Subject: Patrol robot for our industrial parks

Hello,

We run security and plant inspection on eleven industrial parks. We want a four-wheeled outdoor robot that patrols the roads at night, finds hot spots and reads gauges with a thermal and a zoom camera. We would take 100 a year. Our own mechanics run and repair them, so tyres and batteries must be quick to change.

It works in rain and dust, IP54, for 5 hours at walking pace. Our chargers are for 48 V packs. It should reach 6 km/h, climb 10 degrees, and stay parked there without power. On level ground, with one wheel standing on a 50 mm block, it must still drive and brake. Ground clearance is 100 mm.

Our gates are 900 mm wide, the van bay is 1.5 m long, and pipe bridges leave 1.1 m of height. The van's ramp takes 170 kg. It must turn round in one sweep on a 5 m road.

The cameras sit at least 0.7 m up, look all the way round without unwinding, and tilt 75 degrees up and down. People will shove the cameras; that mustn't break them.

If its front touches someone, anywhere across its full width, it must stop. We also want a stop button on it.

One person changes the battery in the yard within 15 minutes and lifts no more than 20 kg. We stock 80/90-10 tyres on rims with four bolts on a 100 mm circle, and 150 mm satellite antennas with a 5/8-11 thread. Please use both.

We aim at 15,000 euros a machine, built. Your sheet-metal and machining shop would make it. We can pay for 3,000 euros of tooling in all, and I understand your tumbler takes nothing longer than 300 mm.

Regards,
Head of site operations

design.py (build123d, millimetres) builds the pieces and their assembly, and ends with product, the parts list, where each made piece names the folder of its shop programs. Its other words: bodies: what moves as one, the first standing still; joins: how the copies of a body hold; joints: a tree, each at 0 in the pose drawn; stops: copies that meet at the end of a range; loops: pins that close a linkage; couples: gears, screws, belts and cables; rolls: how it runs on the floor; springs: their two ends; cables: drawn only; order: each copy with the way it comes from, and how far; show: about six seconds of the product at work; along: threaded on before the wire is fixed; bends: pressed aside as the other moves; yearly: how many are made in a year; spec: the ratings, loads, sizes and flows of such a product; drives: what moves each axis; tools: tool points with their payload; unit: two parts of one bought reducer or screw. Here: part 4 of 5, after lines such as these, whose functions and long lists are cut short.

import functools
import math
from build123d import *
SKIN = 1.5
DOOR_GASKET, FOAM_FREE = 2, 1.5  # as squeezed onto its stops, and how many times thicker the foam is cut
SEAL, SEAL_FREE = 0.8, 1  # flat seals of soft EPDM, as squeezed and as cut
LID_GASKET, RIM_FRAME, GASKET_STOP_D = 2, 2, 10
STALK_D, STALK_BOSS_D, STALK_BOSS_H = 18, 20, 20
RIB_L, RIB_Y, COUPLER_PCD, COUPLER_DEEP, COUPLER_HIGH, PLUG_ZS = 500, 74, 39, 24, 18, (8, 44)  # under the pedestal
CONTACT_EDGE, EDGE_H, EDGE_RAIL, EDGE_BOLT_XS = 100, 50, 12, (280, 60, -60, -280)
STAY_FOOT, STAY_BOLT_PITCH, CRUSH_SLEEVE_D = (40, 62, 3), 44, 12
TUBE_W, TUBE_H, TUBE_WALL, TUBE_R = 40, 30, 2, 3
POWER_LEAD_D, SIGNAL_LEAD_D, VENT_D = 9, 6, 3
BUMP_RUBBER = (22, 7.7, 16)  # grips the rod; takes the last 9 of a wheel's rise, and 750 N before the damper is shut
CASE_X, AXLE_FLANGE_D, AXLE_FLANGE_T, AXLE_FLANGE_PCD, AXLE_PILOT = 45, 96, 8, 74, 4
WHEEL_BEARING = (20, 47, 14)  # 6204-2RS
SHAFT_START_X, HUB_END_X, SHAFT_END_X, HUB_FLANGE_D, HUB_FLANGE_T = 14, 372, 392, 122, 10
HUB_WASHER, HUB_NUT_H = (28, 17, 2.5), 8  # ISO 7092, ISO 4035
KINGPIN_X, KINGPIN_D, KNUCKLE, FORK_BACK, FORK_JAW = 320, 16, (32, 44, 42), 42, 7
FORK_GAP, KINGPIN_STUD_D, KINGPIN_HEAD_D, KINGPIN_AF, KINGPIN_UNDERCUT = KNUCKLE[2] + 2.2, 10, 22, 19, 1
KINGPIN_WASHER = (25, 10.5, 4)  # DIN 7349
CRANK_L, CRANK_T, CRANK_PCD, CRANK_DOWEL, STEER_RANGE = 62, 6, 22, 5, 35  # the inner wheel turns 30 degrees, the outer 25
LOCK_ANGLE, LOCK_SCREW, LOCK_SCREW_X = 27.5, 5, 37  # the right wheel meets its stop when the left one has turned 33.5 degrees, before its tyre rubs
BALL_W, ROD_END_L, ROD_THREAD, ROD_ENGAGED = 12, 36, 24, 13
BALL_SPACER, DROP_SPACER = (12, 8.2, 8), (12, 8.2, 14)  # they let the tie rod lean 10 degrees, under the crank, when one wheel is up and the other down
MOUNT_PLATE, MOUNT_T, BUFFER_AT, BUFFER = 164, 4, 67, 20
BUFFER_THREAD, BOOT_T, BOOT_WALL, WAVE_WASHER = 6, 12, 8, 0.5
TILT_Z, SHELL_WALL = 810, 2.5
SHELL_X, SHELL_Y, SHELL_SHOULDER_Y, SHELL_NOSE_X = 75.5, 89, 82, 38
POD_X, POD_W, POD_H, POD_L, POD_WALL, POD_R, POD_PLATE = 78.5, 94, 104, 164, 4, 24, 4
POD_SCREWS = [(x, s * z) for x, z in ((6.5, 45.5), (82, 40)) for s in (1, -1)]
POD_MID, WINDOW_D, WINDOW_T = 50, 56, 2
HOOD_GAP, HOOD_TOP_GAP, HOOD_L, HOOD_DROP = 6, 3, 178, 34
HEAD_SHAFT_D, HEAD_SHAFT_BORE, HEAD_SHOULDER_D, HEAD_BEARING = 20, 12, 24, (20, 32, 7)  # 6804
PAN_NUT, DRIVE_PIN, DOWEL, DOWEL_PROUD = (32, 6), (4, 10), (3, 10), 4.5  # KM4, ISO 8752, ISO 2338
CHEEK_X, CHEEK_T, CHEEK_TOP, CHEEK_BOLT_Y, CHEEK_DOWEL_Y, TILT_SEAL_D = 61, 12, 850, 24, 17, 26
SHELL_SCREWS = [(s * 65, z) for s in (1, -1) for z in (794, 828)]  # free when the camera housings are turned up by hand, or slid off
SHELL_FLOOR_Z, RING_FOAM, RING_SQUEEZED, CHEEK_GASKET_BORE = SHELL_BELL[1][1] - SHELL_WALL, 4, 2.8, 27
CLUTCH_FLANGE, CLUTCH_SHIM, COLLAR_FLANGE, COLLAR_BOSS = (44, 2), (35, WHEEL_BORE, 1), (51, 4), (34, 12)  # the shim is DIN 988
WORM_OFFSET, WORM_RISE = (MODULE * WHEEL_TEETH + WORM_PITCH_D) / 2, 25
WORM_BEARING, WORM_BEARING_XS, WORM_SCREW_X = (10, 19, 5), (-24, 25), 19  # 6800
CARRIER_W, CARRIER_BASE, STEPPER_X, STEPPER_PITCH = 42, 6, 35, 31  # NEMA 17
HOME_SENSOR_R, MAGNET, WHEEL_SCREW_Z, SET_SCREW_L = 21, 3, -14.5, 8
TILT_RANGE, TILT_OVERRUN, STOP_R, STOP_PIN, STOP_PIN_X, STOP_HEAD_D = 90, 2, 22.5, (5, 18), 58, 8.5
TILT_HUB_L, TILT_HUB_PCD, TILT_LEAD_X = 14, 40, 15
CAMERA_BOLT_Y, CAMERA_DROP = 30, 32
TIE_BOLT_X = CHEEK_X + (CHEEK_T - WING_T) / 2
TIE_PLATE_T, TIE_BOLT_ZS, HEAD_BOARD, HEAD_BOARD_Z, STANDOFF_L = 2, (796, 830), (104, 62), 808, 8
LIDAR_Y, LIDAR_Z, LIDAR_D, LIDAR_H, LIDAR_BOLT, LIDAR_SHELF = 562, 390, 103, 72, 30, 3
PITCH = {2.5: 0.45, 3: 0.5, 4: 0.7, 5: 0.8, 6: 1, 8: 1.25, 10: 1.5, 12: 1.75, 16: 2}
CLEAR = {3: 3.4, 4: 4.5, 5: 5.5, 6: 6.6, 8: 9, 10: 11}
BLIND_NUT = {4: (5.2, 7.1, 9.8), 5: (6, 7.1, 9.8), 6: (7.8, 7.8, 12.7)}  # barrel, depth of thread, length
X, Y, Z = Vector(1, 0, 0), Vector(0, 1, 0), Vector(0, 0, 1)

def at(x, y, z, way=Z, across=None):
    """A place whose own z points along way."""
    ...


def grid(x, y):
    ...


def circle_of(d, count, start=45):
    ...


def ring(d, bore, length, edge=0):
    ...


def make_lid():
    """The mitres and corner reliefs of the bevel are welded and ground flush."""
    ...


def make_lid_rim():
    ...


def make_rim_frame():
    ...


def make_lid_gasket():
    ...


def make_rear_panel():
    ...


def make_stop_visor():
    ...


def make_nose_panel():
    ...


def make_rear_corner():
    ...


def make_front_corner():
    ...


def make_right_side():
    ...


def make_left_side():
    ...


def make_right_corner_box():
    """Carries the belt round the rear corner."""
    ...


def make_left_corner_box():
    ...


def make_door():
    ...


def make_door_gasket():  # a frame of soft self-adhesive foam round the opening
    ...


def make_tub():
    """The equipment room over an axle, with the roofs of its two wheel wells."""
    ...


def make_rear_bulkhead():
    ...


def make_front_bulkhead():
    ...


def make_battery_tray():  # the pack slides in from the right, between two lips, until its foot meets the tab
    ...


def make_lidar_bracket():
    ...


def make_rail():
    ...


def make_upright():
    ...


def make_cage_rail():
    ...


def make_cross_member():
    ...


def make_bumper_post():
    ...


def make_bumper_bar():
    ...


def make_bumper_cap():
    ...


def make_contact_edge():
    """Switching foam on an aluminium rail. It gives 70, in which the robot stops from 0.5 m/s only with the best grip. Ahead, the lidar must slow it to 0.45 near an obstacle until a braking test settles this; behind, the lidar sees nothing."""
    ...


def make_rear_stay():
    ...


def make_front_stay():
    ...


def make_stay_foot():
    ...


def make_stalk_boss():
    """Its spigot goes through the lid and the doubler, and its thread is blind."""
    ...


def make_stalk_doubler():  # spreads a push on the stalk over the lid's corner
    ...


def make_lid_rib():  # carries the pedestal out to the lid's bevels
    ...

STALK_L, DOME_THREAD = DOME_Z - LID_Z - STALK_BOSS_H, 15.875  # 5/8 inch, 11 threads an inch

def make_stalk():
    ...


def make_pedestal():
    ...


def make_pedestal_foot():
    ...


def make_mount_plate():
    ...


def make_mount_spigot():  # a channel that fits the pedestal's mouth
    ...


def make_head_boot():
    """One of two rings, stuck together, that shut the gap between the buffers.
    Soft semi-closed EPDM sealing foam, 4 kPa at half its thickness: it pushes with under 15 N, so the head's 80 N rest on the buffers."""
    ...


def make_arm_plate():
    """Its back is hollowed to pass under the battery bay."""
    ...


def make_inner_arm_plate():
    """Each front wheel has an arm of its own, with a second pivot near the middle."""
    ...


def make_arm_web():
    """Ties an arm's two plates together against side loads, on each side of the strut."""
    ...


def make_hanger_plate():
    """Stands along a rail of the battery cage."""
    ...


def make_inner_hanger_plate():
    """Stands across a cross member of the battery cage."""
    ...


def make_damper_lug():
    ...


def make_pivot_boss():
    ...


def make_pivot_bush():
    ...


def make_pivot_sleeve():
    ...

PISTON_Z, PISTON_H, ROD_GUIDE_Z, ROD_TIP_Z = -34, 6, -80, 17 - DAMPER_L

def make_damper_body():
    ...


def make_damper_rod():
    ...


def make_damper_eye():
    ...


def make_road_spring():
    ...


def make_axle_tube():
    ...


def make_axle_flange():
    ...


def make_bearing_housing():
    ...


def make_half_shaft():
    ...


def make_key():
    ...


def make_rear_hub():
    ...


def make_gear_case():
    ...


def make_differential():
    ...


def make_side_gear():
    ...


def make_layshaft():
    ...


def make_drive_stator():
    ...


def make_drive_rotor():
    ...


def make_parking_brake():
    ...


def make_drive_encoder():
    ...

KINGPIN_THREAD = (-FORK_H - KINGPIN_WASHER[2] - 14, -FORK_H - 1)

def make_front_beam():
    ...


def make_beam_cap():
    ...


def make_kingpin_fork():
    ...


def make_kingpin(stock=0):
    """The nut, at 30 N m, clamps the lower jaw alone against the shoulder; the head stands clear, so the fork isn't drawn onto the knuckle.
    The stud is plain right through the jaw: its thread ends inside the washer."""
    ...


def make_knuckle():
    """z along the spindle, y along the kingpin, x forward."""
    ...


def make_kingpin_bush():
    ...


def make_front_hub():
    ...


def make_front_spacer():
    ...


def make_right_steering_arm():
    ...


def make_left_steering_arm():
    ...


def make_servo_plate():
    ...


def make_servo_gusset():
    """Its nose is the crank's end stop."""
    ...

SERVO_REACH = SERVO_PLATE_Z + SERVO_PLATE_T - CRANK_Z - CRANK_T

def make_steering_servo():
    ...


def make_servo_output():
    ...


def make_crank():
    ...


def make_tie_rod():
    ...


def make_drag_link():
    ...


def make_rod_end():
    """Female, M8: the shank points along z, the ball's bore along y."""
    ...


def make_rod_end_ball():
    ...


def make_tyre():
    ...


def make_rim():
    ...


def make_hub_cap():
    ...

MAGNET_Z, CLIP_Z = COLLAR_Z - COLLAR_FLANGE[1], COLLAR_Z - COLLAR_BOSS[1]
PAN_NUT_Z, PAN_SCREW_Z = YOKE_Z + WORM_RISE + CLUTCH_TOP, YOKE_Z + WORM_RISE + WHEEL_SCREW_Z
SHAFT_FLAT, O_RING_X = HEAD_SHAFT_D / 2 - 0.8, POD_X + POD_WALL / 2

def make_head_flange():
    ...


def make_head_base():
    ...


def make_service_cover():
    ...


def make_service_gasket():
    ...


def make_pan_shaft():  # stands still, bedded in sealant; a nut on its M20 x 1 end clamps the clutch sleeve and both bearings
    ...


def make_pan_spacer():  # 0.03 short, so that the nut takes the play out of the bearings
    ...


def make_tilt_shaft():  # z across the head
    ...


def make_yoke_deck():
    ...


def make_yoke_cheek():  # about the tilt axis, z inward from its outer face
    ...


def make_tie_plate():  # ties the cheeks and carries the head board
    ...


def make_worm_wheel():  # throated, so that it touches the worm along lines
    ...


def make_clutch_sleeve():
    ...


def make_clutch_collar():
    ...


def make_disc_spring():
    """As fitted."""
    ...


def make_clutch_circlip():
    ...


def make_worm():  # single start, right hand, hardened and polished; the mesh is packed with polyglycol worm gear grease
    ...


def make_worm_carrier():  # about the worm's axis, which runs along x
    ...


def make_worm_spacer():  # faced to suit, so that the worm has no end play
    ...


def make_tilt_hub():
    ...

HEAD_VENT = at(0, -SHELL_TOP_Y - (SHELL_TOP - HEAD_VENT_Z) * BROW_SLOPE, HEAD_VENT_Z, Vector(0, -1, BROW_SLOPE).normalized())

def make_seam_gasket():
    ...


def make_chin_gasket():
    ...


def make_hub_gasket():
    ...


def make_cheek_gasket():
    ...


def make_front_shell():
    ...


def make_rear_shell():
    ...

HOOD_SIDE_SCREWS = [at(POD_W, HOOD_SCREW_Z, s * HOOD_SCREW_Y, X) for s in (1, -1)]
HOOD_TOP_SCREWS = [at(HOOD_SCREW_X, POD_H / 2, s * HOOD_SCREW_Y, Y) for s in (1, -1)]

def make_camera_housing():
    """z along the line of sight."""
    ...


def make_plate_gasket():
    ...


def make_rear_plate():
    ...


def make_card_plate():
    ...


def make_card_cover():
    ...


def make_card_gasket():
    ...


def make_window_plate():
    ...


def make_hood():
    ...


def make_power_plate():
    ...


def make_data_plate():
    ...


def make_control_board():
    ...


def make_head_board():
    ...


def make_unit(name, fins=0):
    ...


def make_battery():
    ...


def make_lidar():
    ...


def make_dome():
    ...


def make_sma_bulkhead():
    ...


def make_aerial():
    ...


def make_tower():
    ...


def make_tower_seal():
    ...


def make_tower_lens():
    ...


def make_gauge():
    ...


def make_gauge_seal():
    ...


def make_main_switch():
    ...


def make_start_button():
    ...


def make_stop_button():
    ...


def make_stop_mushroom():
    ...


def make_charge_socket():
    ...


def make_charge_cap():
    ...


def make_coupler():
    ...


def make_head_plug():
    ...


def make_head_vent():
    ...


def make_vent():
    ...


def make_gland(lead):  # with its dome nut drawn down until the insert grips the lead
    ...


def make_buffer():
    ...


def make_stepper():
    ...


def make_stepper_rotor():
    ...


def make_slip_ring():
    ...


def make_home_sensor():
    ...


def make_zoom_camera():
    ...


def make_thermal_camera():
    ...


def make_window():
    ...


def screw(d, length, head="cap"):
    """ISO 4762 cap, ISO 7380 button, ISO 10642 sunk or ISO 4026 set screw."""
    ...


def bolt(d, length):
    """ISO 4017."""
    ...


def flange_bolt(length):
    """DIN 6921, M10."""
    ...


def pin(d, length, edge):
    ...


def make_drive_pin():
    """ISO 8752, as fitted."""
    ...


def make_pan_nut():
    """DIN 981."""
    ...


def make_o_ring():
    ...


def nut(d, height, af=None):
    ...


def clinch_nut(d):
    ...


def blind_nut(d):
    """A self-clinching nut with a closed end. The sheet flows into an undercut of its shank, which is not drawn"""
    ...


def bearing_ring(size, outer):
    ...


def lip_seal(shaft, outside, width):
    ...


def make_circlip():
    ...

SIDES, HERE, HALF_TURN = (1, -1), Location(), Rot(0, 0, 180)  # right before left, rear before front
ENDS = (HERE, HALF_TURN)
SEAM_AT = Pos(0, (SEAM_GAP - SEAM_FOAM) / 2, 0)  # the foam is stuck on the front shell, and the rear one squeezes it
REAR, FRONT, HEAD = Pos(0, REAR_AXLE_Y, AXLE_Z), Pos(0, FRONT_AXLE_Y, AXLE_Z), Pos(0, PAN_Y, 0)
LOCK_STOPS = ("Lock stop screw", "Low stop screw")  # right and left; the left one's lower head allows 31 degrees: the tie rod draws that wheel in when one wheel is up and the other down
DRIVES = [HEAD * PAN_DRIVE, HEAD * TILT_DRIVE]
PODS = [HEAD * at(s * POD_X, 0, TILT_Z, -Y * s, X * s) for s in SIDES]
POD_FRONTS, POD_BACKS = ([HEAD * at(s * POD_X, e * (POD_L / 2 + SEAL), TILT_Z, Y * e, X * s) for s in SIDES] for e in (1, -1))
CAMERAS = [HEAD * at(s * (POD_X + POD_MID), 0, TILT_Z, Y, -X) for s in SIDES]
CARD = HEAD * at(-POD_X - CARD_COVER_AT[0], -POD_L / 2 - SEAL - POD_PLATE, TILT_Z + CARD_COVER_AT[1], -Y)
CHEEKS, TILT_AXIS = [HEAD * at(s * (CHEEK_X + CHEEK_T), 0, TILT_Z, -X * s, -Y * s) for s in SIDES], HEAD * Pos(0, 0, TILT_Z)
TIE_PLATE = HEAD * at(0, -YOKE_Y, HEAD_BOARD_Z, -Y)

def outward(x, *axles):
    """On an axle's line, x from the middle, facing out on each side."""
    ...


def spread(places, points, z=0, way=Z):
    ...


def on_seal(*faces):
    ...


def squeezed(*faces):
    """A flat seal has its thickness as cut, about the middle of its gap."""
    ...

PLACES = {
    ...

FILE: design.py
    "Home sensor": [drive * Pos(0, HOME_SENSOR_R, -WORM_RISE) for drive in DRIVES], "Home magnet": [drive * Pos(0, HOME_SENSOR_R, MAGNET_Z) for drive in DRIVES],

    "Stop pin": [TILT_AXIS * Pos(STOP_PIN_X, 0, HEAD_SHAFT_BORE / 2)], "Tilt O-ring": outward(O_RING_X, TILT_AXIS),
    "Tilt shaft": [HEAD * at(0, 0, TILT_Z, X)], "Tilt hub": outward(POD_X + POD_WALL, TILT_AXIS),
    "Hub screw": spread(outward(POD_X, TILT_AXIS), circle_of(TILT_HUB_PCD, 4), 0, -Z),
    "Tie plate": [TIE_PLATE], "Tie screw": spread([TIE_PLATE], [(s * TIE_BOLT_X, z - HEAD_BOARD_Z) for s in SIDES for z in TIE_BOLT_ZS], TIE_PLATE_T),
    "Hub gasket": [HEAD * Pos(0, 0, SHELL_FLOOR_Z + (SHELL_WALL - RING_FOAM) / 2)], "Cheek gasket": outward(CHEEK_X + CHEEK_T, TILT_AXIS), "Chin gasket": [HEAD * SEAM_AT * end for end in ENDS],
    "Seam gasket": [HEAD * SEAM_AT], "Front shell": [HEAD], "Rear shell": [HEAD], "Head vent": [HEAD * HEAD_VENT],
    "Shell screw": [HEAD * at(s * SHELL_X, y, z, X * s) for s in SIDES for y, z in SHELL_SCREWS],
    "Camera housing": PODS, "Window plate": POD_FRONTS, "Rear plate": POD_BACKS[:1], "Card plate": [PODS[1] * Pos(0, 0, -POD_L / 2 - SEAL - POD_PLATE)],
    "Plate gasket": [pod * Pos(0, 0, (e * (POD_L + SEAL) - SEAL_FREE) / 2) for pod, s in zip(PODS, SIDES) for e in (-s, s)], "Card cover": on_seal(CARD), "Card gasket": squeezed(CARD),
    "Plate screw": spread(POD_FRONTS + POD_BACKS, POD_SCREWS, POD_PLATE),
    "Germanium window": [POD_FRONTS[0] * Pos(POD_MID, 0, POD_PLATE - WINDOW_T)], "Glass window": [POD_FRONTS[1] * Pos(POD_MID, 0, POD_PLATE - WINDOW_T)],
    "Thermal camera": CAMERAS[:1], "Zoom camera": CAMERAS[1:],
    "Camera screw": [camera_at * at(0, -POD_H / 2, s * CAMERA_BOLT_Y, -Y) for camera_at in CAMERAS for s in SIDES],
    "Hood": PODS, "Hood spacer": [pod * seat for pod in PODS for seat in HOOD_SIDE_SCREWS], "Hood top spacer": [pod * seat for pod in PODS for seat in HOOD_TOP_SCREWS],
    "Hood screw": [pod * seat * Pos(0, 0, gap + SKIN) for pod in PODS for seats, gap in ((HOOD_SIDE_SCREWS, HOOD_GAP), (HOOD_TOP_SCREWS, HOOD_TOP_GAP)) for seat in seats],
}


def placed(name, piece):
    return [place * piece for place in PLACES[name]]


if __name__ == "__main__":
    assembly = Compound(children=[
        *placed("Rear bulkhead", make_rear_bulkhead()),  # Rear bulkhead
        *placed("Front bulkhead", make_front_bulkhead()),  # Front bulkhead
        *placed("Battery tray", make_battery_tray()),  # Battery tray
        *placed("Cage rail", make_cage_rail()),  # Cage rail
        *placed("Upright", make_upright()),  # Upright
        *placed("Rail", make_rail()),  # Rail
        *placed("Cross member", make_cross_member()),  # Cross member
        *placed("Bumper post", make_bumper_post()),  # Bumper post
        *placed("Hanger plate", make_hanger_plate()),  # Hanger plate
        *placed("Inner hanger plate", make_inner_hanger_plate()),  # Inner hanger plate
        *placed("Pivot boss", make_pivot_boss()),  # Pivot boss
        *placed("Damper lug", make_damper_lug()),  # Damper lug
        *placed("Tub", make_tub()),  # Tub
        *placed("Rear panel", make_rear_panel()),  # Rear panel
        *placed("Stop visor", make_stop_visor()),  # Stop visor
        *placed("Nose panel", make_nose_panel()),  # Nose panel
        *placed("Right side", make_right_side()),  # Right side
        *placed("Left side", make_left_side()),  # Left side
        *placed("Rear corner", make_rear_corner()),  # Rear corner
        *placed("Front corner", make_front_corner()),  # Front corner
        *placed("Right corner box", make_right_corner_box()),  # Right corner box
        *placed("Left corner box", make_left_corner_box()),  # Left corner box
        *placed("Rim frame", make_rim_frame()),  # Rim frame
        *placed("Blind nut M4", blind_nut(4)),  # Blind nut M4
        *placed("Clinch nut M5", clinch_nut(5)),  # Clinch nut M5
        *placed("Blind nut M5", blind_nut(5)),  # Blind nut M5
        *placed("Clinch nut M6", clinch_nut(6)),  # Clinch nut M6
        *placed("Blind nut M6", blind_nut(6)),  # Blind nut M6
        *placed("Door stop", ring(GASKET_STOP_D, 5.3, DOOR_GASKET)),  # Door stop
        *placed("Door gasket", make_door_gasket()),  # Door gasket
        *placed("Door", make_door()),  # Door
        *placed("Door screw", screw(4, 10, "button")),  # Door screw
        *placed("Bumper bar", make_bumper_bar()),  # Bumper bar
        *placed("Bumper cap", make_bumper_cap()),  # Bumper cap
        *placed("Contact edge", make_contact_edge()),  # Contact edge
        *placed("Edge bolt", bolt(6, 35)),  # Edge bolt
        *placed("Rear stay", make_rear_stay()),  # Rear stay
        *placed("Front stay", make_front_stay()),  # Front stay
        *placed("Stay foot", make_stay_foot()),  # Stay foot
        *placed("Bumper bolt", screw(6, 45, "button")),  # Bumper bolt
        *placed("Crush sleeve", ring(CRUSH_SLEEVE_D, CLEAR[6], TUBE_H - TUBE_WALL)),  # Crush sleeve
        *placed("Bumper nut", nut(6, 7)),  # Bumper nut
        *placed("Arm plate", make_arm_plate()),  # Arm plate
        *placed("Inner arm plate", make_inner_arm_plate()),  # Inner arm plate
        *placed("Arm web", make_arm_web()),  # Arm web
        *placed("Pivot bush", make_pivot_bush()),  # Pivot bush
        *placed("Pivot sleeve", make_pivot_sleeve()),  # Pivot sleeve
        *placed("Pivot bolt", bolt(10, 75)),  # Pivot bolt
        *placed("Pivot nut", nut(10, 11.4)),  # Pivot nut
        *placed("Damper body", make_damper_body()),  # Damper body
        *placed("Damper rod", make_damper_rod()),  # Damper rod
        *placed("Damper eye", make_damper_eye()),  # Damper eye
        *placed("Bump rubber", ring(*BUMP_RUBBER, 1)),  # Bump rubber
        *placed("Road spring", make_road_spring()),  # Road spring
        *placed("Upper damper bolt", bolt(8, 45)),  # Upper damper bolt
        *placed("Lower damper bolt", bolt(8, 75)),  # Lower damper bolt
        *placed("Damper nut", nut(8, 9.2)),  # Damper nut
        *placed("Gear case", make_gear_case()),  # Gear case
        *placed("Differential", make_differential()),  # Differential
        *placed("Side gear", make_side_gear()),  # Side gear
        *placed("Layshaft", make_layshaft()),  # Layshaft
        *placed("Drive stator", make_drive_stator()),  # Drive stator
        *placed("Drive rotor", make_drive_rotor()),  # Drive rotor
        *placed("Parking brake", make_parking_brake()),  # Parking brake
        *placed("Drive encoder", make_drive_encoder()),  # Drive encoder
        *placed("Axle tube", make_axle_tube()),  # Axle tube
        *placed("Axle flange", make_axle_flange()),  # Axle flange
        *placed("Bearing housing", make_bearing_housing()),  # Bearing housing
        *placed("Flange bolt", bolt(8, 20)),  # Flange bolt
        *placed("Wheel bearing inner", bearing_ring(WHEEL_BEARING, False)),  # Wheel bearing inner
        *placed("Wheel bearing outer", bearing_ring(WHEEL_BEARING, True)),  # Wheel bearing outer
        *placed("Circlip", make_circlip()),  # Circlip
        *placed("Axle seal", lip_seal(30, 47, 7)),  # Axle seal
        *placed("Half shaft", make_half_shaft()),  # Half shaft
        *placed("Key", make_key()),  # Key
        *placed("Rear hub", make_rear_hub()),  # Rear hub
        *placed("Hub washer", ring(*HUB_WASHER)),  # Hub washer
        *placed("Hub nut", nut(16, HUB_NUT_H)),  # Hub nut
        *placed("Front beam", make_front_beam()),  # Front beam
        *placed("Beam cap", make_beam_cap()),  # Beam cap
        *placed("Kingpin fork", make_kingpin_fork()),  # Kingpin fork
        *placed("Lock stop screw", screw(LOCK_SCREW, 10)),  # Lock stop screw
        *placed("Low stop screw", screw(LOCK_SCREW, 10, "button")),  # Low stop screw
        *placed("Servo gusset", make_servo_gusset()),  # Servo gusset
        *placed("Servo plate", make_servo_plate()),  # Servo plate
        *placed("Knuckle", make_knuckle()),  # Knuckle
        *placed("Kingpin bush", make_kingpin_bush()),  # Kingpin bush
        *placed("Kingpin", make_kingpin()),  # Kingpin
        *placed("Kingpin washer", ring(*KINGPIN_WASHER)),  # Kingpin washer
        *placed("Kingpin nut", nut(10, 11.4)),  # Kingpin nut
        *placed("Front hub", make_front_hub()),  # Front hub
        *placed("Front spacer", make_front_spacer()),  # Front spacer
        *placed("Right steering arm", make_right_steering_arm()),  # Right steering arm
        *placed("Left steering arm", make_left_steering_arm()),  # Left steering arm
        *placed("Steering arm screw", screw(6, 14)),  # Steering arm screw
        *placed("Steering servo", make_steering_servo()),  # Steering servo
        *placed("Servo output", make_servo_output()),  # Servo output
        *placed("Servo screw", screw(5, 10)),  # Servo screw
        *placed("Crank", make_crank()),  # Crank
        *placed("Crank screw", screw(5, 14)),  # Crank screw
        *placed("Tie rod", make_tie_rod()),  # Tie rod
        *placed("Drag link", make_drag_link()),  # Drag link
        *placed("Rod end", make_rod_end()),  # Rod end
        *placed("Rod end ball", make_rod_end_ball()),  # Rod end ball
        *placed("Jam nut", nut(8, 4)),  # Jam nut
        *placed("Ball spacer", ring(*BALL_SPACER)),  # Ball spacer
        *placed("Drop spacer", ring(*DROP_SPACER)),  # Drop spacer
        *placed("Long ball bolt", screw(8, 70)),  # Long ball bolt
        *placed("Ball bolt", screw(8, 50)),  # Ball bolt
        *placed("Crank bolt", bolt(8, 40)),  # Crank bolt
        *placed("Ball nut", nut(8, 9.2)),  # Ball nut
        *placed("Tyre", make_tyre()),  # Tyre
        *placed("Rim", make_rim()),  # Rim
        *placed("Hub cap", make_hub_cap()),  # Hub cap
        *placed("Wheel bolt", flange_bolt(20)),  # Wheel bolt
        *placed("Battery", make_battery()),  # Battery
        *placed("Battery screw", screw(6, 12)),  # Battery screw
        *placed("Buffer", make_buffer()),  # Buffer
        *placed("Floor seal", ring(11, 6.7, 1)),  # Floor seal
        *placed("Floor screw", screw(6, 8, "button")),  # Floor screw
        *placed("Buffer screw", screw(6, 10)),  # Buffer screw
        *placed("Wave washer", ring(12, 6.4, WAVE_WASHER)),  # Wave washer
        *placed("Power plate", make_power_plate()),  # Power plate
        *placed("Data plate", make_data_plate()),  # Data plate
        *placed("Drive amplifier", make_unit("Drive amplifier", 7)),  # Drive amplifier
        *placed("Contactor", make_unit("Contactor")),  # Contactor
        *placed("Fuse block", make_unit("Fuse block")),  # Fuse block
        *placed("Converter 24 V", make_unit("Converter 24 V", 5)),  # Converter 24 V
        *placed("Converter 12 V", make_unit("Converter 12 V", 5)),  # Converter 12 V
        *placed("Edge monitor", make_unit("Edge monitor")),  # Edge monitor
        *placed("Computer", make_unit("Computer", 11)),  # Computer
        *placed("Network switch", make_unit("Network switch")),  # Network switch
        *placed("Radio router", make_unit("Radio router")),  # Radio router
        *placed("Satellite receiver", make_unit("Satellite receiver")),  # Satellite receiver
        *placed("Inertial unit", make_unit("Inertial unit")),  # Inertial unit
        *placed("Unit screw", screw(4, 8)),  # Unit screw
        *placed("Standoff", ring(4.2, 3, STANDOFF_L)),  # Standoff
        *placed("Control board", make_control_board()),  # Control board
        *placed("Head board", make_head_board()),  # Head board
        *placed("Board screw", screw(3, 6)),  # Board screw
        *placed("Power gland", make_gland(POWER_LEAD_D)),  # Power gland
        *placed("Signal gland", make_gland(SIGNAL_LEAD_D)),  # Signal gland
        *placed("Vent", make_vent()),  # Vent
        *placed("Coupler", make_coupler()),  # Coupler
        *placed("Network coupler", make_coupler()),  # Network coupler
        *placed("Head plug", make_head_plug()),  # Head plug
        *placed("Gland seal", ring(20, 16, SEAL_FREE)),  # Gland seal
        *placed("Gland nut", nut(16, 5, 22)),  # Gland nut
        *placed("Battery gauge", make_gauge()),  # Battery gauge
        *placed("Main switch", make_main_switch()),  # Main switch
        *placed("Start button", make_start_button()),  # Start button
        *placed("Stop button", make_stop_button()),  # Stop button
        *placed("Stop mushroom", make_stop_mushroom()),  # Stop mushroom
        *placed("Charge socket", make_charge_socket()),  # Charge socket
        *placed("Charge cap", make_charge_cap()),  # Charge cap
        *placed("Gauge seal", make_gauge_seal()),  # Gauge seal
        *placed("Seal 22", ring(30, 22, SEAL_FREE)),  # Seal 22
        *placed("Seal 16", ring(18, 16, SEAL_FREE)),  # Seal 16
        *placed("Seal 12", ring(15, 12, SEAL_FREE)),  # Seal 12
        *placed("Nut M22", nut(22, 6, 27)),  # Nut M22
        *placed("Nut M16", nut(16, 2.5, 19)),  # Nut M16
        *placed("Nut M12", nut(12, 2.5, 15)),  # Nut M12
        *placed("Lidar bracket", make_lidar_bracket()),  # Lidar bracket
        *placed("Lidar", make_lidar()),  # Lidar
        *placed("Bracket screw", screw(5, 10)),  # Bracket screw
        *placed("Lid gasket", make_lid_gasket()),  # Lid gasket
        *placed("Lid", make_lid()),  # Lid
        *placed("Lid rim", make_lid_rim()),  # Lid rim
        *placed("Lid screw", screw(5, 8)),  # Lid screw
        *placed("Lid stop", ring(GASKET_STOP_D, 5.3, LID_GASKET)),  # Lid stop
        *placed("Lid rib", make_lid_rib()),  # Lid rib
        *placed("Stalk doubler", make_stalk_doubler()),  # Stalk doubler
        *placed("Stalk boss", make_stalk_boss()),  # Stalk boss
        *placed("Stalk", make_stalk()),  # Stalk
        *placed("Dome", make_dome()),  # Dome
        *placed("Aerial", make_aerial()),  # Aerial
        *placed("SMA bulkhead", make_sma_bulkhead()),  # SMA bulkhead
        *placed("SMA seal", ring(10, 6.35, SEAL_FREE)),  # SMA seal
        *placed("SMA nut", nut(6.35, 2.5, 9.5)),  # SMA nut
        *placed("Signal tower", make_tower()),  # Signal tower
        *placed("Tower seal", make_tower_seal()),  # Tower seal
        *placed("Tower screw", screw(4, 12)),  # Tower screw
        *placed("Green lens", make_tower_lens()),  # Green lens
        *placed("Amber lens", make_tower_lens()),  # Amber lens
        *placed("Red lens", make_tower_lens()),  # Red lens
        *placed("Pedestal foot", make_pedestal_foot()),  # Pedestal foot
        *placed("Pedestal", make_pedestal()),  # Pedestal
        *placed("Foot screw", screw(6, 10)),  # Foot screw
        *placed("Pedestal screw", screw(6, 12)),  # Pedestal screw
        *placed("Mount plate", make_mount_plate()),  # Mount plate
        *placed("Mount spigot", make_mount_spigot()),  # Mount spigot
        *placed("Head boot", make_head_boot()),  # Head boot
        *placed("Head flange", make_head_flange()),  # Head flange
        *placed("Head screw", screw(6, 14)),  # Head screw
        *placed("Head base", make_head_base()),  # Head base
        *placed("Base screw", screw(5, 16, "sunk")),  # Base screw
        *placed("Service cover", make_service_cover()),  # Service cover
        *placed("Service gasket", make_service_gasket()),  # Service gasket
        *placed("Cover screw", screw(3, 6, "button")),  # Cover screw
        *placed("Slip ring", make_slip_ring()),  # Slip ring
        *placed("Pan shaft", make_pan_shaft()),  # Pan shaft
        *placed("Pan screw", screw(4, 16)),  # Pan screw
        *placed("Pan nut", make_pan_nut()),  # Pan nut
        *placed("Screw M4", screw(4, 12)),  # Screw M4
        *placed("Yoke deck", make_yoke_deck()),  # Yoke deck
        *placed("Yoke cheek", make_yoke_cheek()),  # Yoke cheek
        *placed("Dowel", pin(*DOWEL, 0.3)),  # Dowel
        *placed("Stop screw", screw(5, 6)),  # Stop screw
        *placed("Cheek screw", screw(4, 14, "sunk")),  # Cheek screw
        *placed("Head bearing inner", bearing_ring(HEAD_BEARING, False)),  # Head bearing inner
        *placed("Head bearing outer", bearing_ring(HEAD_BEARING, True)),  # Head bearing outer
        *placed("Pan spacer", make_pan_spacer()),  # Pan spacer
        *placed("Pan seal", lip_seal(24, 32, 4)),  # Pan seal
        *placed("Tilt seal", lip_seal(20, 26, 4)),  # Tilt seal
        *placed("Worm wheel", make_worm_wheel()),  # Worm wheel
        *placed("Clutch sleeve", make_clutch_sleeve()),  # Clutch sleeve
        *placed("Clutch collar", make_clutch_collar()),  # Clutch collar
        *placed("Clutch shim", ring(*CLUTCH_SHIM)),  # Clutch shim
        *placed("Disc spring", make_disc_spring()),  # Disc spring
        *placed("Clutch circlip", make_clutch_circlip()),  # Clutch circlip
        *placed("Worm carrier", make_worm_carrier()),  # Worm carrier
        *placed("Worm", make_worm()),  # Worm
        *placed("Worm spacer", make_worm_spacer()),  # Worm spacer
        *placed("Worm bearing inner", bearing_ring(WORM_BEARING, False)),  # Worm bearing inner
        *placed("Worm bearing outer", bearing_ring(WORM_BEARING, True)),  # Worm bearing outer
        *placed("Stepper", make_stepper()),  # Stepper
        *placed("Stepper rotor", make_stepper_rotor()),  # Stepper rotor
        *placed("Stepper screw", screw(3, 14)),  # Stepper screw
        *placed("Worm set screw", screw(3, 4, "set")),  # Worm set screw
        *placed("Set screw", screw(4, SET_SCREW_L, "set")),  # Set screw
        *placed("Drive pin", make_drive_pin()),  # Drive pin
        *placed("Home sensor", make_home_sensor()),  # Home sensor
        *placed("Home magnet", pin(MAGNET, MAGNET, 0.15)),  # Home magnet
        *placed("Stop pin", pin(*STOP_PIN, 0.5)),  # Stop pin
        *placed("Tilt O-ring", make_o_ring()),  # Tilt O-ring
        *placed("Tilt shaft", make_tilt_shaft()),  # Tilt shaft
        *placed("Tilt hub", make_tilt_hub()),  # Tilt hub
        *placed("Hub screw", screw(4, 10, "sunk")),  # Hub screw
        *placed("Tie plate", make_tie_plate()),  # Tie plate
        *placed("Tie screw", screw(3, 6)),  # Tie screw
        *placed("Seam gasket", make_seam_gasket()),  # Seam gasket
        *placed("Chin gasket", make_chin_gasket()),  # Chin gasket
        *placed("Hub gasket", make_hub_gasket()),  # Hub gasket
        *placed("Cheek gasket", make_cheek_gasket()),  # Cheek gasket
        *placed("Front shell", make_front_shell()),  # Front shell
        *placed("Rear shell", make_rear_shell()),  # Rear shell
        *placed("Head vent", make_head_vent()),  # Head vent
        *placed("Shell screw", screw(4, 10, "button")),  # Shell screw
        *placed("Camera housing", make_camera_housing()),  # Camera housing
        *placed("Window plate", make_window_plate()),  # Window plate
        *placed("Rear plate", make_rear_plate()),  # Rear plate
        *placed("Card plate", make_card_plate()),  # Card plate
        *placed("Plate gasket", make_plate_gasket()),  # Plate gasket
        *placed("Card cover", make_card_cover()),  # Card cover
        *placed("Card gasket", make_card_gasket()),  # Card gasket
        *placed("Plate screw", screw(3, 10)),  # Plate screw
        *placed("Germanium window", make_window()),  # Germanium window
        *placed("Glass window", make_window()),  # Glass window
        *placed("Thermal camera", make_thermal_camera()),  # Thermal camera
        *placed("Zoom camera", make_zoom_camera()),  # Zoom camera
        *placed("Camera screw", screw(4, 25, "button")),  # Camera screw
        *placed("Hood", make_hood()),  # Hood
        *placed("Hood spacer", ring(6, 3.2, HOOD_GAP)),  # Hood spacer
        *placed("Hood top spacer", ring(6, 3.2, HOOD_TOP_GAP)),  # Hood top spacer
        *placed("Hood screw", screw(3, 12, "button")),  # Hood screw
    ])


# ---------------------------------------------------------------- The product

SHEET, STEEL, SHAFT_STEEL, ALU, ALU_SHEET = "steel DC01", "mild steel S235", "steel C45", "aluminium 6061-T6", "aluminium 5052-H32"
RED, BLACK, WHITE, ZINC = "#d8322a paint", "black paint", "white paint", "zinc steel"
TRANSAXLE = "transaxle: 30:1 gearbox with differential, brushless motor 48 V 800 W 3000 rpm, encoder and 6 N m spring brake 24 V"
SERVO_UNIT = "steering servo 48 V 200 W with 50:1 planetary gearbox, absolute encoder and CAN driver"
STEPPER = "NEMA 17 stepper motor 42 x 34 with encoder, D shaft 5, 24 V 1.2 A, 0.26 N m"
WHEEL, DAMPER, PIVOT_BUSH = "alloy wheel 10 inch, 4 x 100, with tubeless tyre 80/90-10", "oil damper with rubber-bushed eye, rebound cushion and upper spring seat, 8 mm rod, 44 mm stroke", "rubber-metal pivot bush 10 x 24 x 50"
ROD_END, TOWER_UNIT = "maintenance-free rod end ISO 12240-4 K, M8 female", "signal tower 50 mm, three LED tiers and buzzer, 24 V 5 W"
STOP_BUTTON = "sealed mushroom stop button 30 mm for a 22 mm hole, latching, 2 NC, 24 V 3 A"
GLAND = "nylon cable gland M16 x 1.5 for leads of 4.5 to 10 mm, IP68"
GASKET_STOP, SEALED_BEARING = "spacer washer 10 x 5.3 x 2", "ball bearing 6204-2RS, 20 x 47 x 14, greased for life"


def made(folder, material, finish):
    return {"folder": folder, "material": material, "finish": finish}


def standard(name):
    return {"bought": name, "finish": "stainless steel"}


def unit(name, material, finish, grams, threads=()):
    return {"bought": name, "material": material, "finish": finish, "grams": grams} | ({"threads": threads} if threads else {})


def male(d, start, end, pitch=None):
    return {"male": True, "d": d, "pitch": pitch or PITCH[d], "from": [0, 0, start], "to": [0, 0, end]}


def female(d, start, end, pitch=None):
    return male(d, start, end, pitch) | {"male": False}


def tapped_at(d, mouth, way, depth):
    return {"male": False, "d": d, "pitch": PITCH[d], "from": list(mouth), "to": list(Vector(mouth) + way * depth)}


COUPLER_THREADS = [male(16, -12, 0, 1.5), male(12, PLUG_ZS[0] - 2, COUPLER_HIGH, 1)]
PIECES = {
    "Rear bulkhead": made("rear_bulkhead", SHEET, RED),
    "Front bulkhead": made("front_bulkhead", SHEET, RED),
    "Battery tray": made("battery_tray", SHEET, RED),
    "Cage rail": made("cage_rail", STEEL, RED),
    "Upright": made("upright", STEEL, RED),
    "Rail": made("rail", STEEL, RED),
    "Cross member": made("cross_member", STEEL, RED),
    "Bumper post": made("bumper_post", STEEL, RED),
    "Hanger plate": made("hanger_plate", STEEL, RED),
    "Inner hanger plate": made("inner_hanger_plate", STEEL, RED),
    "Pivot boss": made("pivot_boss", STEEL, RED),
    "Damper lug": made("damper_lug", STEEL, RED),
    "Tub": made("tub", SHEET, RED),
    "Rear panel": made("rear_panel", SHEET, RED),
    "Stop visor": made("stop_visor", SHEET, RED),
    "Nose panel": made("nose_panel", SHEET, RED),
    "Right side": made("right_side", SHEET, RED),
    "Left side": made("left_side", SHEET, RED),
    "Rear corner": made("rear_corner", SHEET, RED),
    "Front corner": made("front_corner", SHEET, RED),
    "Right corner box": made("right_corner_box", SHEET, RED),
    "Left corner box": made("left_corner_box", SHEET, RED),
    "Rim frame": made("rim_frame", SHEET, RED),
    "Blind nut M4": unit("closed-end self-clinching nut M4", "stainless steel", "stainless steel", 1.5, [female(4, -0.9, BLIND_NUT[4][1])]),
    "Clinch nut M5": standard("CLINCH M5"),
    "Blind nut M5": unit("closed-end self-clinching nut M5", "stainless steel", "stainless steel", 2, [female(5, -0.9, BLIND_NUT[5][1])]),
    "Clinch nut M6": standard("CLINCH M6"),
    "Blind nut M6": unit("closed-end self-clinching nut M6", "stainless steel", "stainless steel", 4, [female(6, -0.9, BLIND_NUT[6][1])]),
    "Door stop": unit(GASKET_STOP, "stainless steel", "stainless steel", 0.9),
    "Door gasket": made("door_gasket", "foam", "black rubber"),
    "Door": made("door", SHEET, RED),
    "Door screw": standard("ISO7380 M4x10"),
    "Bumper bar": made("bumper_bar", STEEL, RED),
    "Bumper cap": made("bumper_cap", SHEET, RED),
    "Contact edge": unit("foam safety bumper 50 x 100 on a rail with M6 slot nuts, ISO 13856-3, 8k2 end resistor, 24 V, IP65", "TPU", "black rubber", 1180, [tapped_at(6, (x, 0, 0), Y, EDGE_RAIL) for x in EDGE_BOLT_XS]),
    "Edge bolt": standard("ISO4017 M6x35"),
    "Rear stay": made("rear_stay", STEEL, RED),
    "Front stay": made("front_stay", STEEL, RED),
    "Stay foot": made("stay_foot", STEEL, RED),
    "Bumper bolt": standard("ISO7380 M6x45"),
    "Crush sleeve": unit("steel spacer sleeve 12 x 6.6 x 28", "steel", "zinc steel", 17),
    "Bumper nut": standard("ISO7040 M6"),
    "Arm plate": made("arm_plate", STEEL, BLACK),
    "Inner arm plate": made("inner_arm_plate", STEEL, BLACK),
    "Arm web": made("arm_web", STEEL, BLACK),
    "Pivot bush": unit(PIVOT_BUSH, "steel", "black rubber", 60),
    "Pivot sleeve": unit(PIVOT_BUSH, "steel", "zinc steel", 35),
    "Pivot bolt": standard("ISO4017 M10x75"),
    "Pivot nut": standard("ISO7040 M10"),
    "Damper body": unit(DAMPER, "aluminium", "black paint", 150),
    "Damper rod": unit(DAMPER, "steel", "chrome", 40, [male(8, ROD_TIP_Z, ROD_TIP_Z + 12)]),
    "Damper eye": unit("screw-on damper eye M8 with rubber bush and spring seat", "steel", "zinc steel", 130, [female(8, ROD_TIP_Z + 12, ROD_TIP_Z - 2)]),
    "Bump rubber": unit("bump rubber 22 x 16 for an 8 mm damper rod, 65 Shore A", "rubber NR", "black rubber", 6),
    "Road spring": made("road_spring", "spring steel", "yellow paint"),
    "Upper damper bolt": standard("ISO4017 M8x45"),
    "Lower damper bolt": standard("ISO4017 M8x75"),
    "Damper nut": standard("ISO7040 M8"),
    "Gear case": unit(TRANSAXLE, "aluminium", "aluminium", 2300, [tapped_at(8, (s * CASE_X, y, z), X * -s, 14) for s in SIDES for y, z in circle_of(AXLE_FLANGE_PCD, 4)]),
    "Differential": unit(TRANSAXLE, "steel", "steel", 1900),
    "Side gear": unit(TRANSAXLE, "steel", "steel", 130),
    "Layshaft": unit(TRANSAXLE, "steel", "steel", 750),
    "Drive stator": unit(TRANSAXLE, "steel", "black paint", 2700),
    "Drive rotor": unit(TRANSAXLE, "steel", "steel", 1400),
    "Parking brake": unit(TRANSAXLE, "steel", "zinc steel", 850),
    "Drive encoder": unit(TRANSAXLE, "steel", "black plastic", 60),
    "Axle tube": made("axle_tube", STEEL, BLACK),
    "Axle flange": made("axle_flange", STEEL, BLACK),
    "Bearing housing": made("bearing_housing", STEEL, BLACK),
    "Flange bolt": standard("ISO4017 M8x20"),
    "Wheel bearing inner": unit(SEALED_BEARING, "bearing steel", "ground steel", 36),
    "Wheel bearing outer": unit(SEALED_BEARING, "bearing steel", "ground steel", 70),
    "Circlip": unit("internal circlip DIN 472 47 x 1.75", "spring steel", "blackened steel", 7) | {"flexible": True},
    "Axle seal": unit("rotary shaft seal 30 x 47 x 7, type A, nbr", "rubber", "black rubber", 16),
    "Half shaft": made("half_shaft", SHAFT_STEEL, ZINC) | {"threads": [male(16, HUB_END_X + HUB_WASHER[2], SHAFT_END_X)]},
    "Key": unit("parallel key DIN 6885 A 6 x 6 x 25", "steel C45", "steel", 7),
    "Rear hub": made("rear_hub", SHAFT_STEEL, ZINC),
    "Hub washer": unit("washer ISO 7092 16, 28 x 17 x 2.5, 300 HV", "steel", "zinc steel", 7.6),
    "Hub nut": standard("ISO4035 M16"),
    "Front beam": made("front_beam", STEEL, BLACK),
    "Beam cap": made("beam_cap", STEEL, BLACK),
    "Kingpin fork": made("kingpin_fork", STEEL, BLACK),
    "Lock stop screw": standard("ISO4762 M5x10"),
    "Low stop screw": standard("ISO7380 M5x10"),
    "Servo gusset": made("servo_gusset", STEEL, BLACK),
    "Servo plate": made("servo_plate", STEEL, BLACK),
    "Knuckle": made("knuckle", SHAFT_STEEL, ZINC) | {"threads": [male(16, HUB_END_X + HUB_WASHER[2] - KINGPIN_X, SHAFT_END_X - KINGPIN_X)]},
    "Kingpin bush": unit("flanged composite bush 16 x 18 x 12, flange 24", "steel and PTFE", "zinc steel", 6.5),
    "Kingpin": made("kingpin", "stainless steel 420", "stainless steel") | {"threads": [male(KINGPIN_STUD_D, *KINGPIN_THREAD)]},
    "Kingpin washer": unit("thick washer DIN 7349 10.5 x 25 x 4", "steel", "zinc steel", 12.7),
    "Kingpin nut": standard("ISO7040 M10"),
    "Front hub": made("front_hub", SHAFT_STEEL, ZINC),
    "Front spacer": made("front_spacer", STEEL, ZINC),
    "Right steering arm": made("right_steering_arm", "structural steel S355", ZINC),
    "Left steering arm": made("left_steering_arm", "structural steel S355", ZINC),
    "Steering arm screw": standard("ISO4762 M6x14"),
    "Steering servo": unit(SERVO_UNIT, "aluminium", "black paint", 1145),
    "Servo output": unit(SERVO_UNIT, "steel", "steel", 165, [tapped_at(5, (x, y, -SERVO_REACH), Z, 10) for x, y in circle_of(CRANK_PCD, 4)]),
    "Servo screw": standard("ISO4762 M5x10"),
    "Crank": made("crank", STEEL, ZINC),
    "Crank screw": standard("ISO4762 M5x14"),
    "Tie rod": made("tie_rod", SHAFT_STEEL, ZINC),
    "Drag link": made("drag_link", SHAFT_STEEL, ZINC),
    "Rod end": unit(ROD_END, "zinc steel", "zinc steel", 33, [female(8, ROD_END_L, ROD_END_L - 16)]),
    "Rod end ball": unit(ROD_END, "bearing steel", "chrome", 10),
    "Jam nut": standard("ISO4035 M8"),
    "Ball spacer": unit("steel spacer sleeve 12 x 8.2 x 8", "steel", "zinc steel", 3.8),
    "Drop spacer": unit("steel spacer sleeve 12 x 8.2 x 14", "steel", "zinc steel", 7),
    "Long ball bolt": standard("ISO4762 M8x70"),
    "Ball bolt": standard("ISO4762 M8x50"),
    "Crank bolt": standard("ISO4017 M8x40"),
    "Ball nut": standard("ISO7040 M8"),
    "Tyre": unit(WHEEL, "rubber", "black rubber", 2600),
    "Rim": unit(WHEEL, "aluminium", "black paint", 2100),
    "Hub cap": unit("snap-on hub cap 58", "PP", "dark grey plastic", 22),
    "Wheel bolt": unit("hex flange bolt M10 x 20, class 8.8, zinc plated, DIN 6921", "steel", "zinc steel", 27.6, [male(10, -20, 0)]),
    "Battery": unit("LiFePO4 battery pack 48 V 25 Ah, 60 A and 100 A for 10 s, with protection board, thermistor and a fused charge port that gives no current back", "steel", "blue paint", 14000),
    "Battery screw": standard("ISO4762 M6x12"),

    "Buffer": unit("rubber buffer mount 20 x 20 M6, two tapped holes", "steel and rubber", "black rubber", 17, [female(6, 0, BUFFER_THREAD), female(6, BUFFER, BUFFER - BUFFER_THREAD)]),
    "Floor seal": unit("bonded seal M6, 6.7 x 11 x 1, nitrile, 400 bar", "steel", "zinc steel", 0.4),
    "Floor screw": standard("ISO7380 M6x8"),
    "Buffer screw": standard("ISO4762 M6x10"),
    "Wave washer": standard("DIN137 M6"),
    "Power plate": made("power_plate", ALU_SHEET, "aluminium"),
    "Data plate": made("data_plate", ALU_SHEET, "aluminium"),
    "Drive amplifier": unit("brushless servo amplifier 48 V 50 A with CAN, a forward-enable and a reverse-enable input and a 10 A fused outlet", "aluminium", "dark grey paint", 850),
    "Contactor": unit("DC contactor 48 V 80 A, coil 24 V without diode", "PA6-GF30", "black plastic", 330),
    "Fuse block": unit("fuse block 58 V with 63 A and 10 A fuses and minus bar", "PA6-GF30", "black plastic", 140),
    "Converter 24 V": unit("DC converter 48 V to 24 V 10 A", "aluminium", "aluminium", 300),
    "Converter 12 V": unit("DC converter 48 V to 12 V 10 A", "aluminium", "aluminium", 300),
    "Edge monitor": unit("safety relay for two 8k2 contact edges, 24 V 5 W, category 3, for each edge two force-guided channels, 3 NO and 1 NC 4 A, resets itself", "PA6", "yellow plastic", 200),
    "Computer": unit("fanless industrial computer 12 V 45 W with CAN", "aluminium", "dark grey paint", 1900),
    "Network switch": unit("industrial Ethernet switch 12 V 3 W, five ports, two of them with passive PoE", "aluminium", "blue paint", 230),
    "Radio router": unit("4G and Wi-Fi router 12 V 6 W", "aluminium", "black paint", 260),
    "Satellite receiver": unit("two-antenna RTK satellite receiver 5 V 2 W, USB", "aluminium", "grey paint", 240),
    "Inertial unit": unit("inertial measuring unit 5 V 0.5 W, USB", "aluminium", "orange paint", 60),
    "Unit screw": standard("ISO4762 M4x8"),
    "Standoff": standard("STANDOFF M3x8"),
    "Control board": made("control_board", "FR4", "green"),
    "Head board": made("head_board", "FR4", "green"),
    "Board screw": standard("ISO4762 M3x6"),
    "Power gland": unit(GLAND, "PA6", "black plastic", 7, [male(16, -8, 0, 1.5)]),
    "Signal gland": unit(GLAND, "PA6", "black plastic", 7, [male(16, -8, 0, 1.5)]),
    "Vent": unit("membrane vent plug M16 x 1.5, IP68", "PA6", "black plastic", 4, [male(16, -8, 0, 1.5)]),
    "Coupler": unit("M12 bulkhead coupler, 5 poles, A-coded, M16 x 1.5, IP67", "brass", "nickel", 32, COUPLER_THREADS),
    "Network coupler": unit("M12 bulkhead coupler, 4 poles, D-coded for Ethernet, M16 x 1.5, IP67", "brass", "nickel", 32, COUPLER_THREADS),
    "Head plug": unit("M12 cable plug, coded as its coupler, IP67", "PA6", "black plastic", 14, [female(12, PLUG_ZS[0], COUPLER_HIGH, 1)]),
    "Gland seal": unit("flat seal 20 x 16 x 1, EPDM", "rubber EPDM", "black rubber", 0.2),
    "Gland nut": unit("gland lock nut M16 x 1.5", "PA6", "black plastic", 2, [female(16, 0, 5, 1.5)]),
    "Battery gauge": unit("sealed snap-in battery gauge 48 V", "ABS", "black plastic", 25),
    "Main switch": unit("sealed rotary battery switch 48 V 63 A, 22 mm hole", "PA6", "black plastic", 70, [male(22, -12, 0, 1.5)]),
    "Start button": unit("sealed metal push button 16 mm, 24 V 2 A", "stainless steel", "stainless steel", 20, [male(16, -12, 0, 1)]),
    "Stop button": unit(STOP_BUTTON, "PA6", "black plastic", 45, [male(22, -12, 0, 1.5)]),
    "Stop mushroom": unit(STOP_BUTTON, "PA6", "#8c1418 plastic", 10),
    "Charge socket": unit("sealed M12 charge socket, 60 V 12 A", "brass", "nickel", 14, [male(12, -12, 0, 1), male(12, 2, 7, 1)]),
    "Charge cap": unit("screw cap for an M12 socket, with seal", "brass", "nickel", 4, [female(12, 2, 7.5, 1)]),
    "Gauge seal": unit("panel gasket of the battery gauge, EPDM", "rubber EPDM", "black rubber", 0.6),
    "Seal 22": unit("flat seal 30 x 22 x 1, EPDM", "rubber EPDM", "black rubber", 0.4),
    "Seal 16": unit("flat seal 18 x 16 x 1, EPDM", "rubber EPDM", "black rubber", 0.1),
    "Seal 12": unit("flat seal 15 x 12 x 1, EPDM", "rubber EPDM", "black rubber", 0.1),
    "Nut M22": unit("panel nut M22 x 1.5", "PA6", "grey plastic", 4, [female(22, 0, 6, 1.5)]),
    "Nut M16": unit("panel nut M16 x 1", "brass", "nickel", 2, [female(16, 0, 2.5, 1)]),
    "Nut M12": unit("panel nut M12 x 1", "brass", "nickel", 2, [female(12, 0, 2.5, 1)]),
    "Lidar bracket": made("lidar_bracket", STEEL, RED),
    "Lidar": unit("16-line lidar 12 V 8 W, Ethernet", "aluminium", "dark grey paint", 830, [tapped_at(5, (s * LIDAR_BOLT, 0, 0), Z, 8) for s in SIDES]),
    "Bracket screw": standard("ISO4762 M5x10"),
    "Lid gasket": made("lid_gasket", "foam", "black rubber"),
    "Lid": made("lid", SHEET, RED),
    "Lid rim": made("lid_rim", SHEET, RED),
    "Lid screw": standard("ISO4762 M5x8"),
    "Lid stop": unit(GASKET_STOP, "stainless steel", "stainless steel", 0.9),
    "Lid rib": made("lid_rib", STEEL, RED),
    "Stalk doubler": made("stalk_doubler", STEEL, RED),
    "Stalk boss": made("stalk_boss", STEEL, RED) | {"threads": [female(12, STALK_BOSS_H, 1)]},
    "Stalk": made("stalk", ALU, "aluminium") | {"threads": [male(12, -16, -3.5), male(DOME_THREAD, STALK_L + 4.5, STALK_L + 20.5, 25.4 / 11)]},
    "Dome": unit("survey satellite antenna 150 mm, 5/8-11, TNC", "ASA", "white plastic", 380, [female(DOME_THREAD, 0, 22, 25.4 / 11)]),
    "Aerial": unit("bulkhead rod aerial 4G and Wi-Fi, SMA", "TPE", "black plastic", 28, [male(6.35, -10, 0, 25.4 / 36)]),
    "SMA bulkhead": unit("SMA bulkhead socket", "brass", "dark grey plastic", 8, [male(6.35, -10, 0, 25.4 / 36)]),
    "SMA seal": unit("flat seal 10 x 6.35 x 1, EPDM", "rubber EPDM", "black rubber", 0.1),
    "SMA nut": unit("SMA panel nut 1/4-36", "brass", "brass", 1, [female(6.35, 0, 2.5, 25.4 / 36)]),
    "Signal tower": unit(TOWER_UNIT, "ABS", "white plastic", 330),
    "Tower seal": unit("foot gasket of the signal tower, EPDM", "rubber EPDM", "black rubber", 2.5),
    "Tower screw": standard("ISO4762 M4x12"),
    "Green lens": unit(TOWER_UNIT, "PC", "#0b7a34 plastic", 20),
    "Amber lens": unit(TOWER_UNIT, "PC", "#e07a10 plastic", 20),
    "Red lens": unit(TOWER_UNIT, "PC", "#c01428 plastic", 20),
    "Pedestal foot": made("pedestal_foot", STEEL, RED),
    "Pedestal": made("pedestal", STEEL, RED),
    "Foot screw": standard("ISO4762 M6x10"),
    "Pedestal screw": standard("ISO4762 M6x12"),
    "Mount plate": made("mount_plate", STEEL, BLACK),
    "Mount spigot": made("mount_spigot", STEEL, BLACK),
    "Head boot": made("head_boot", "foam", "black rubber"),
    "Head flange": made("head_flange", ALU, WHITE),
    "Head screw": standard("ISO4762 M6x14"),
    "Head base": made("head_base", ALU, WHITE),
    "Base screw": standard("ISO10642 M5x16"),
    "Service cover": made("service_cover", ALU_SHEET, WHITE),
    "Service gasket": made("service_gasket", "rubber EPDM", "black rubber"),
    "Cover screw": standard("ISO7380 M3x6"),
    "Slip ring": unit("capsule slip ring 22 mm, 18 circuits 2 A, for two Ethernet links", "ABS", "black plastic", 32),
    "Pan shaft": made("pan_shaft", "stainless steel 303", "stainless steel") | {"threads": [male(HEAD_SHAFT_D, PAN_NUT_Z - 3, PAN_NUT_Z + PAN_NUT[1], 1)]},
    "Pan screw": standard("ISO4762 M4x16"),
    "Pan nut": unit("slotted lock nut KM4, M20 x 1, DIN 981", "steel", "steel", 19, [female(HEAD_SHAFT_D, 0, PAN_NUT[1], 1)]),
    "Screw M4": standard("ISO4762 M4x12"),
    "Yoke deck": made("yoke_deck", ALU, "aluminium"),
    "Yoke cheek": made("yoke_cheek", ALU, "aluminium"),
    "Dowel": {"bought": "ISO2338 3x10", "finish": "ground steel"},
    "Stop screw": standard("ISO4762 M5x6"),
    "Cheek screw": standard("ISO10642 M4x14"),
    "Head bearing inner": {"bought": "BEARING 6804"},
    "Head bearing outer": {"bought": "BEARING 6804"},
    "Pan spacer": made("pan_spacer", ALU, "aluminium"),
    "Pan seal": unit("rotary shaft seal G 24 x 32 x 4, nbr", "rubber", "black rubber", 3),
    "Tilt seal": unit("rotary shaft seal G 20 x 26 x 4, nbr", "rubber", "black rubber", 2),
    "Worm wheel": unit("throated worm wheel CuSn12, module 1, 50 teeth, for a single-start right-hand worm of 14, 8 wide, bore 25 H7", "phosphor bronze", "bronze", 105),
    "Clutch sleeve": made("clutch_sleeve", SHAFT_STEEL, "blackened steel"),
    "Clutch collar": made("clutch_collar", "stainless steel 303", "stainless steel"),
    "Clutch shim": unit("shim ring DIN 988 25 x 35 x 1, hardened", "spring steel", "steel", 3.7),
    "Disc spring": unit("disc spring DIN 2093 C, 50 x 25.4 x 1.25, 1550 N", "spring steel", "blackened steel", 14.3),
    "Clutch circlip": unit("shaft circlip DIN 471 25 x 1.2, groove 23.9 x 1.3", "spring steel", "blackened steel", 1.8) | {"flexible": True},
    "Worm carrier": made("worm_carrier", ALU, "aluminium"),
    "Worm": made("worm", SHAFT_STEEL, "ground steel"),
    "Worm spacer": made("worm_spacer", ALU, "aluminium"),
    "Worm bearing inner": {"bought": "BEARING 6800"},
    "Worm bearing outer": {"bought": "BEARING 6800"},
    "Stepper": unit(STEPPER, "steel", "black paint", 190, [tapped_at(3, (x, y, 0), -Z, 4.5) for x, y in grid(STEPPER_PITCH / 2, STEPPER_PITCH / 2)]),
    "Stepper rotor": unit(STEPPER, "steel", "ground steel", 55),
    "Stepper screw": standard("ISO4762 M3x14"),
    "Worm set screw": standard("ISO4026 M3x4"),
    "Set screw": standard("ISO4026 M4x8"),
    "Drive pin": unit("slotted spring pin ISO 8752 4 x 10", "spring steel", "blackened steel", 0.6),
    "Home sensor": unit("Hall home sensor 5 mm, 24 V, NPN, M3 stud", "stainless steel", "stainless steel", 2, [male(3, -3, 0)]),
    "Home magnet": {"bought": "MAGNET 3x3", "finish": "nickel"},
    "Stop pin": {"bought": "ISO2338 5x18", "finish": "ground steel"},
    "Tilt O-ring": {"bought": "ORING 18x1.5", "material": "rubber NBR", "finish": "black rubber"},
    "Tilt shaft": made("tilt_shaft", "stainless steel 303", "stainless steel"),
    "Tilt hub": made("tilt_hub", ALU, "aluminium"),
    "Hub screw": standard("ISO10642 M4x10"),
    "Tie plate": made("tie_plate", ALU_SHEET, "aluminium"),
    "Tie screw": standard("ISO4762 M3x6"),
    "Seam gasket": made("seam_gasket", "foam", "black rubber"),
    "Chin gasket": made("chin_gasket", "foam", "black rubber"),
    "Hub gasket": made("hub_gasket", "foam", "black rubber"),
    "Cheek gasket": made("cheek_gasket", "foam", "black rubber"),
    "Front shell": made("front_shell", "PA12", WHITE),
    "Rear shell": made("rear_shell", "PA12", WHITE),
    "Head vent": unit("membrane vent plug 6 mm, IP67", "PA6", "black plastic", 0.3),
    "Shell screw": standard("ISO7380 M4x10"),
    "Camera housing": made("camera_housing", "aluminium 6063-T6", WHITE),
    "Window plate": made("window_plate", ALU, WHITE),
    "Rear plate": made("rear_plate", ALU_SHEET, WHITE),
    "Card plate": made("card_plate", ALU_SHEET, WHITE),
    "Plate gasket": made("plate_gasket", "rubber EPDM", "black rubber"),
    "Card cover": made("card_cover", ALU_SHEET, WHITE),
    "Card gasket": made("card_gasket", "rubber EPDM", "black rubber"),
    "Plate screw": standard("ISO4762 M3x10"),
    "Germanium window": unit("germanium window 56 x 2", "glass", "dark grey glass", 26),
    "Glass window": unit("glass window 56 x 2", "glass", "clear", 12),
    "Thermal camera": unit("thermal camera core 384 x 288 with lens, 12 V 2 W", "aluminium", "black paint", 210, [tapped_at(4, (0, -CAMERA_DROP, s * CAMERA_BOLT_Y), Y, 7) for s in SIDES]),
    "Zoom camera": unit("zoom camera block 30x, 12 V 5 W", "aluminium", "black paint", 320, [tapped_at(4, (0, -CAMERA_DROP, s * CAMERA_BOLT_Y), Y, 7) for s in SIDES]),
    "Camera screw": standard("ISO7380 M4x25"),
    "Hood": made("hood", ALU_SHEET, WHITE),
    "Hood spacer": unit("aluminium spacer 6 x 3.2 x 6", "aluminium", "aluminium", 0.3),
    "Hood top spacer": unit("aluminium spacer 6 x 3.2 x 3", "aluminium", "aluminium", 0.15),
    "Hood screw": standard("ISO7380 M3x12"),
}


def every(*names):
    return [f"{name}-{k + 1}" for name in names for k in range(len(PLACES[name]))]


def some(name, *numbers):
    return [f"{name}-{k}" for k in numbers]


def span(name, first, last):
    return some(name, *range(first, last + 1))


def where(place):
    return [round(v, 4) for v in place.position]


def axis_of(place):
    return [round(v, 6) for v in place.z_axis.direction]


STATION_NAMES = ["rear right", "rear left", "front right", "front left"]
CLUTCH_STACK = ("Worm wheel", "Clutch shim", "Disc spring", "Clutch collar", "Home magnet", "Clutch circlip")


def wheel_parts(k):
    return [f"{name}-{k}" for name in ("Tyre", "Rim", "Hub cap")] + span("Wheel bolt", 4 * k - 3, 4 * k)


def webs(*arms):
    return [copy for k in arms for copy in some("Arm web", 2 * k - 1, 2 * k)]


def swinging(stations, inner=()):
    return [copy for k in stations for copy in some("Arm plate", 2 * k - 1, 2 * k) + [f"Lower damper bolt-{k}", f"Damper nut-{k + 4}"]] + [
        f"{name}-{k}" for name in ("Pivot sleeve", "Pivot bolt", "Pivot nut") for k in (*stations, *inner)] + webs(*stations, *inner)


def front_arm(k):
    own = [f"{name}-{k}" for name in ("Front beam", "Beam cap", "Kingpin fork", "Kingpin", "Kingpin washer", "Kingpin nut")]
    return swinging([k + 2], [k + 4]) + some("Inner arm plate", 2 * k - 1, 2 * k) + own + every(LOCK_STOPS[k - 1])
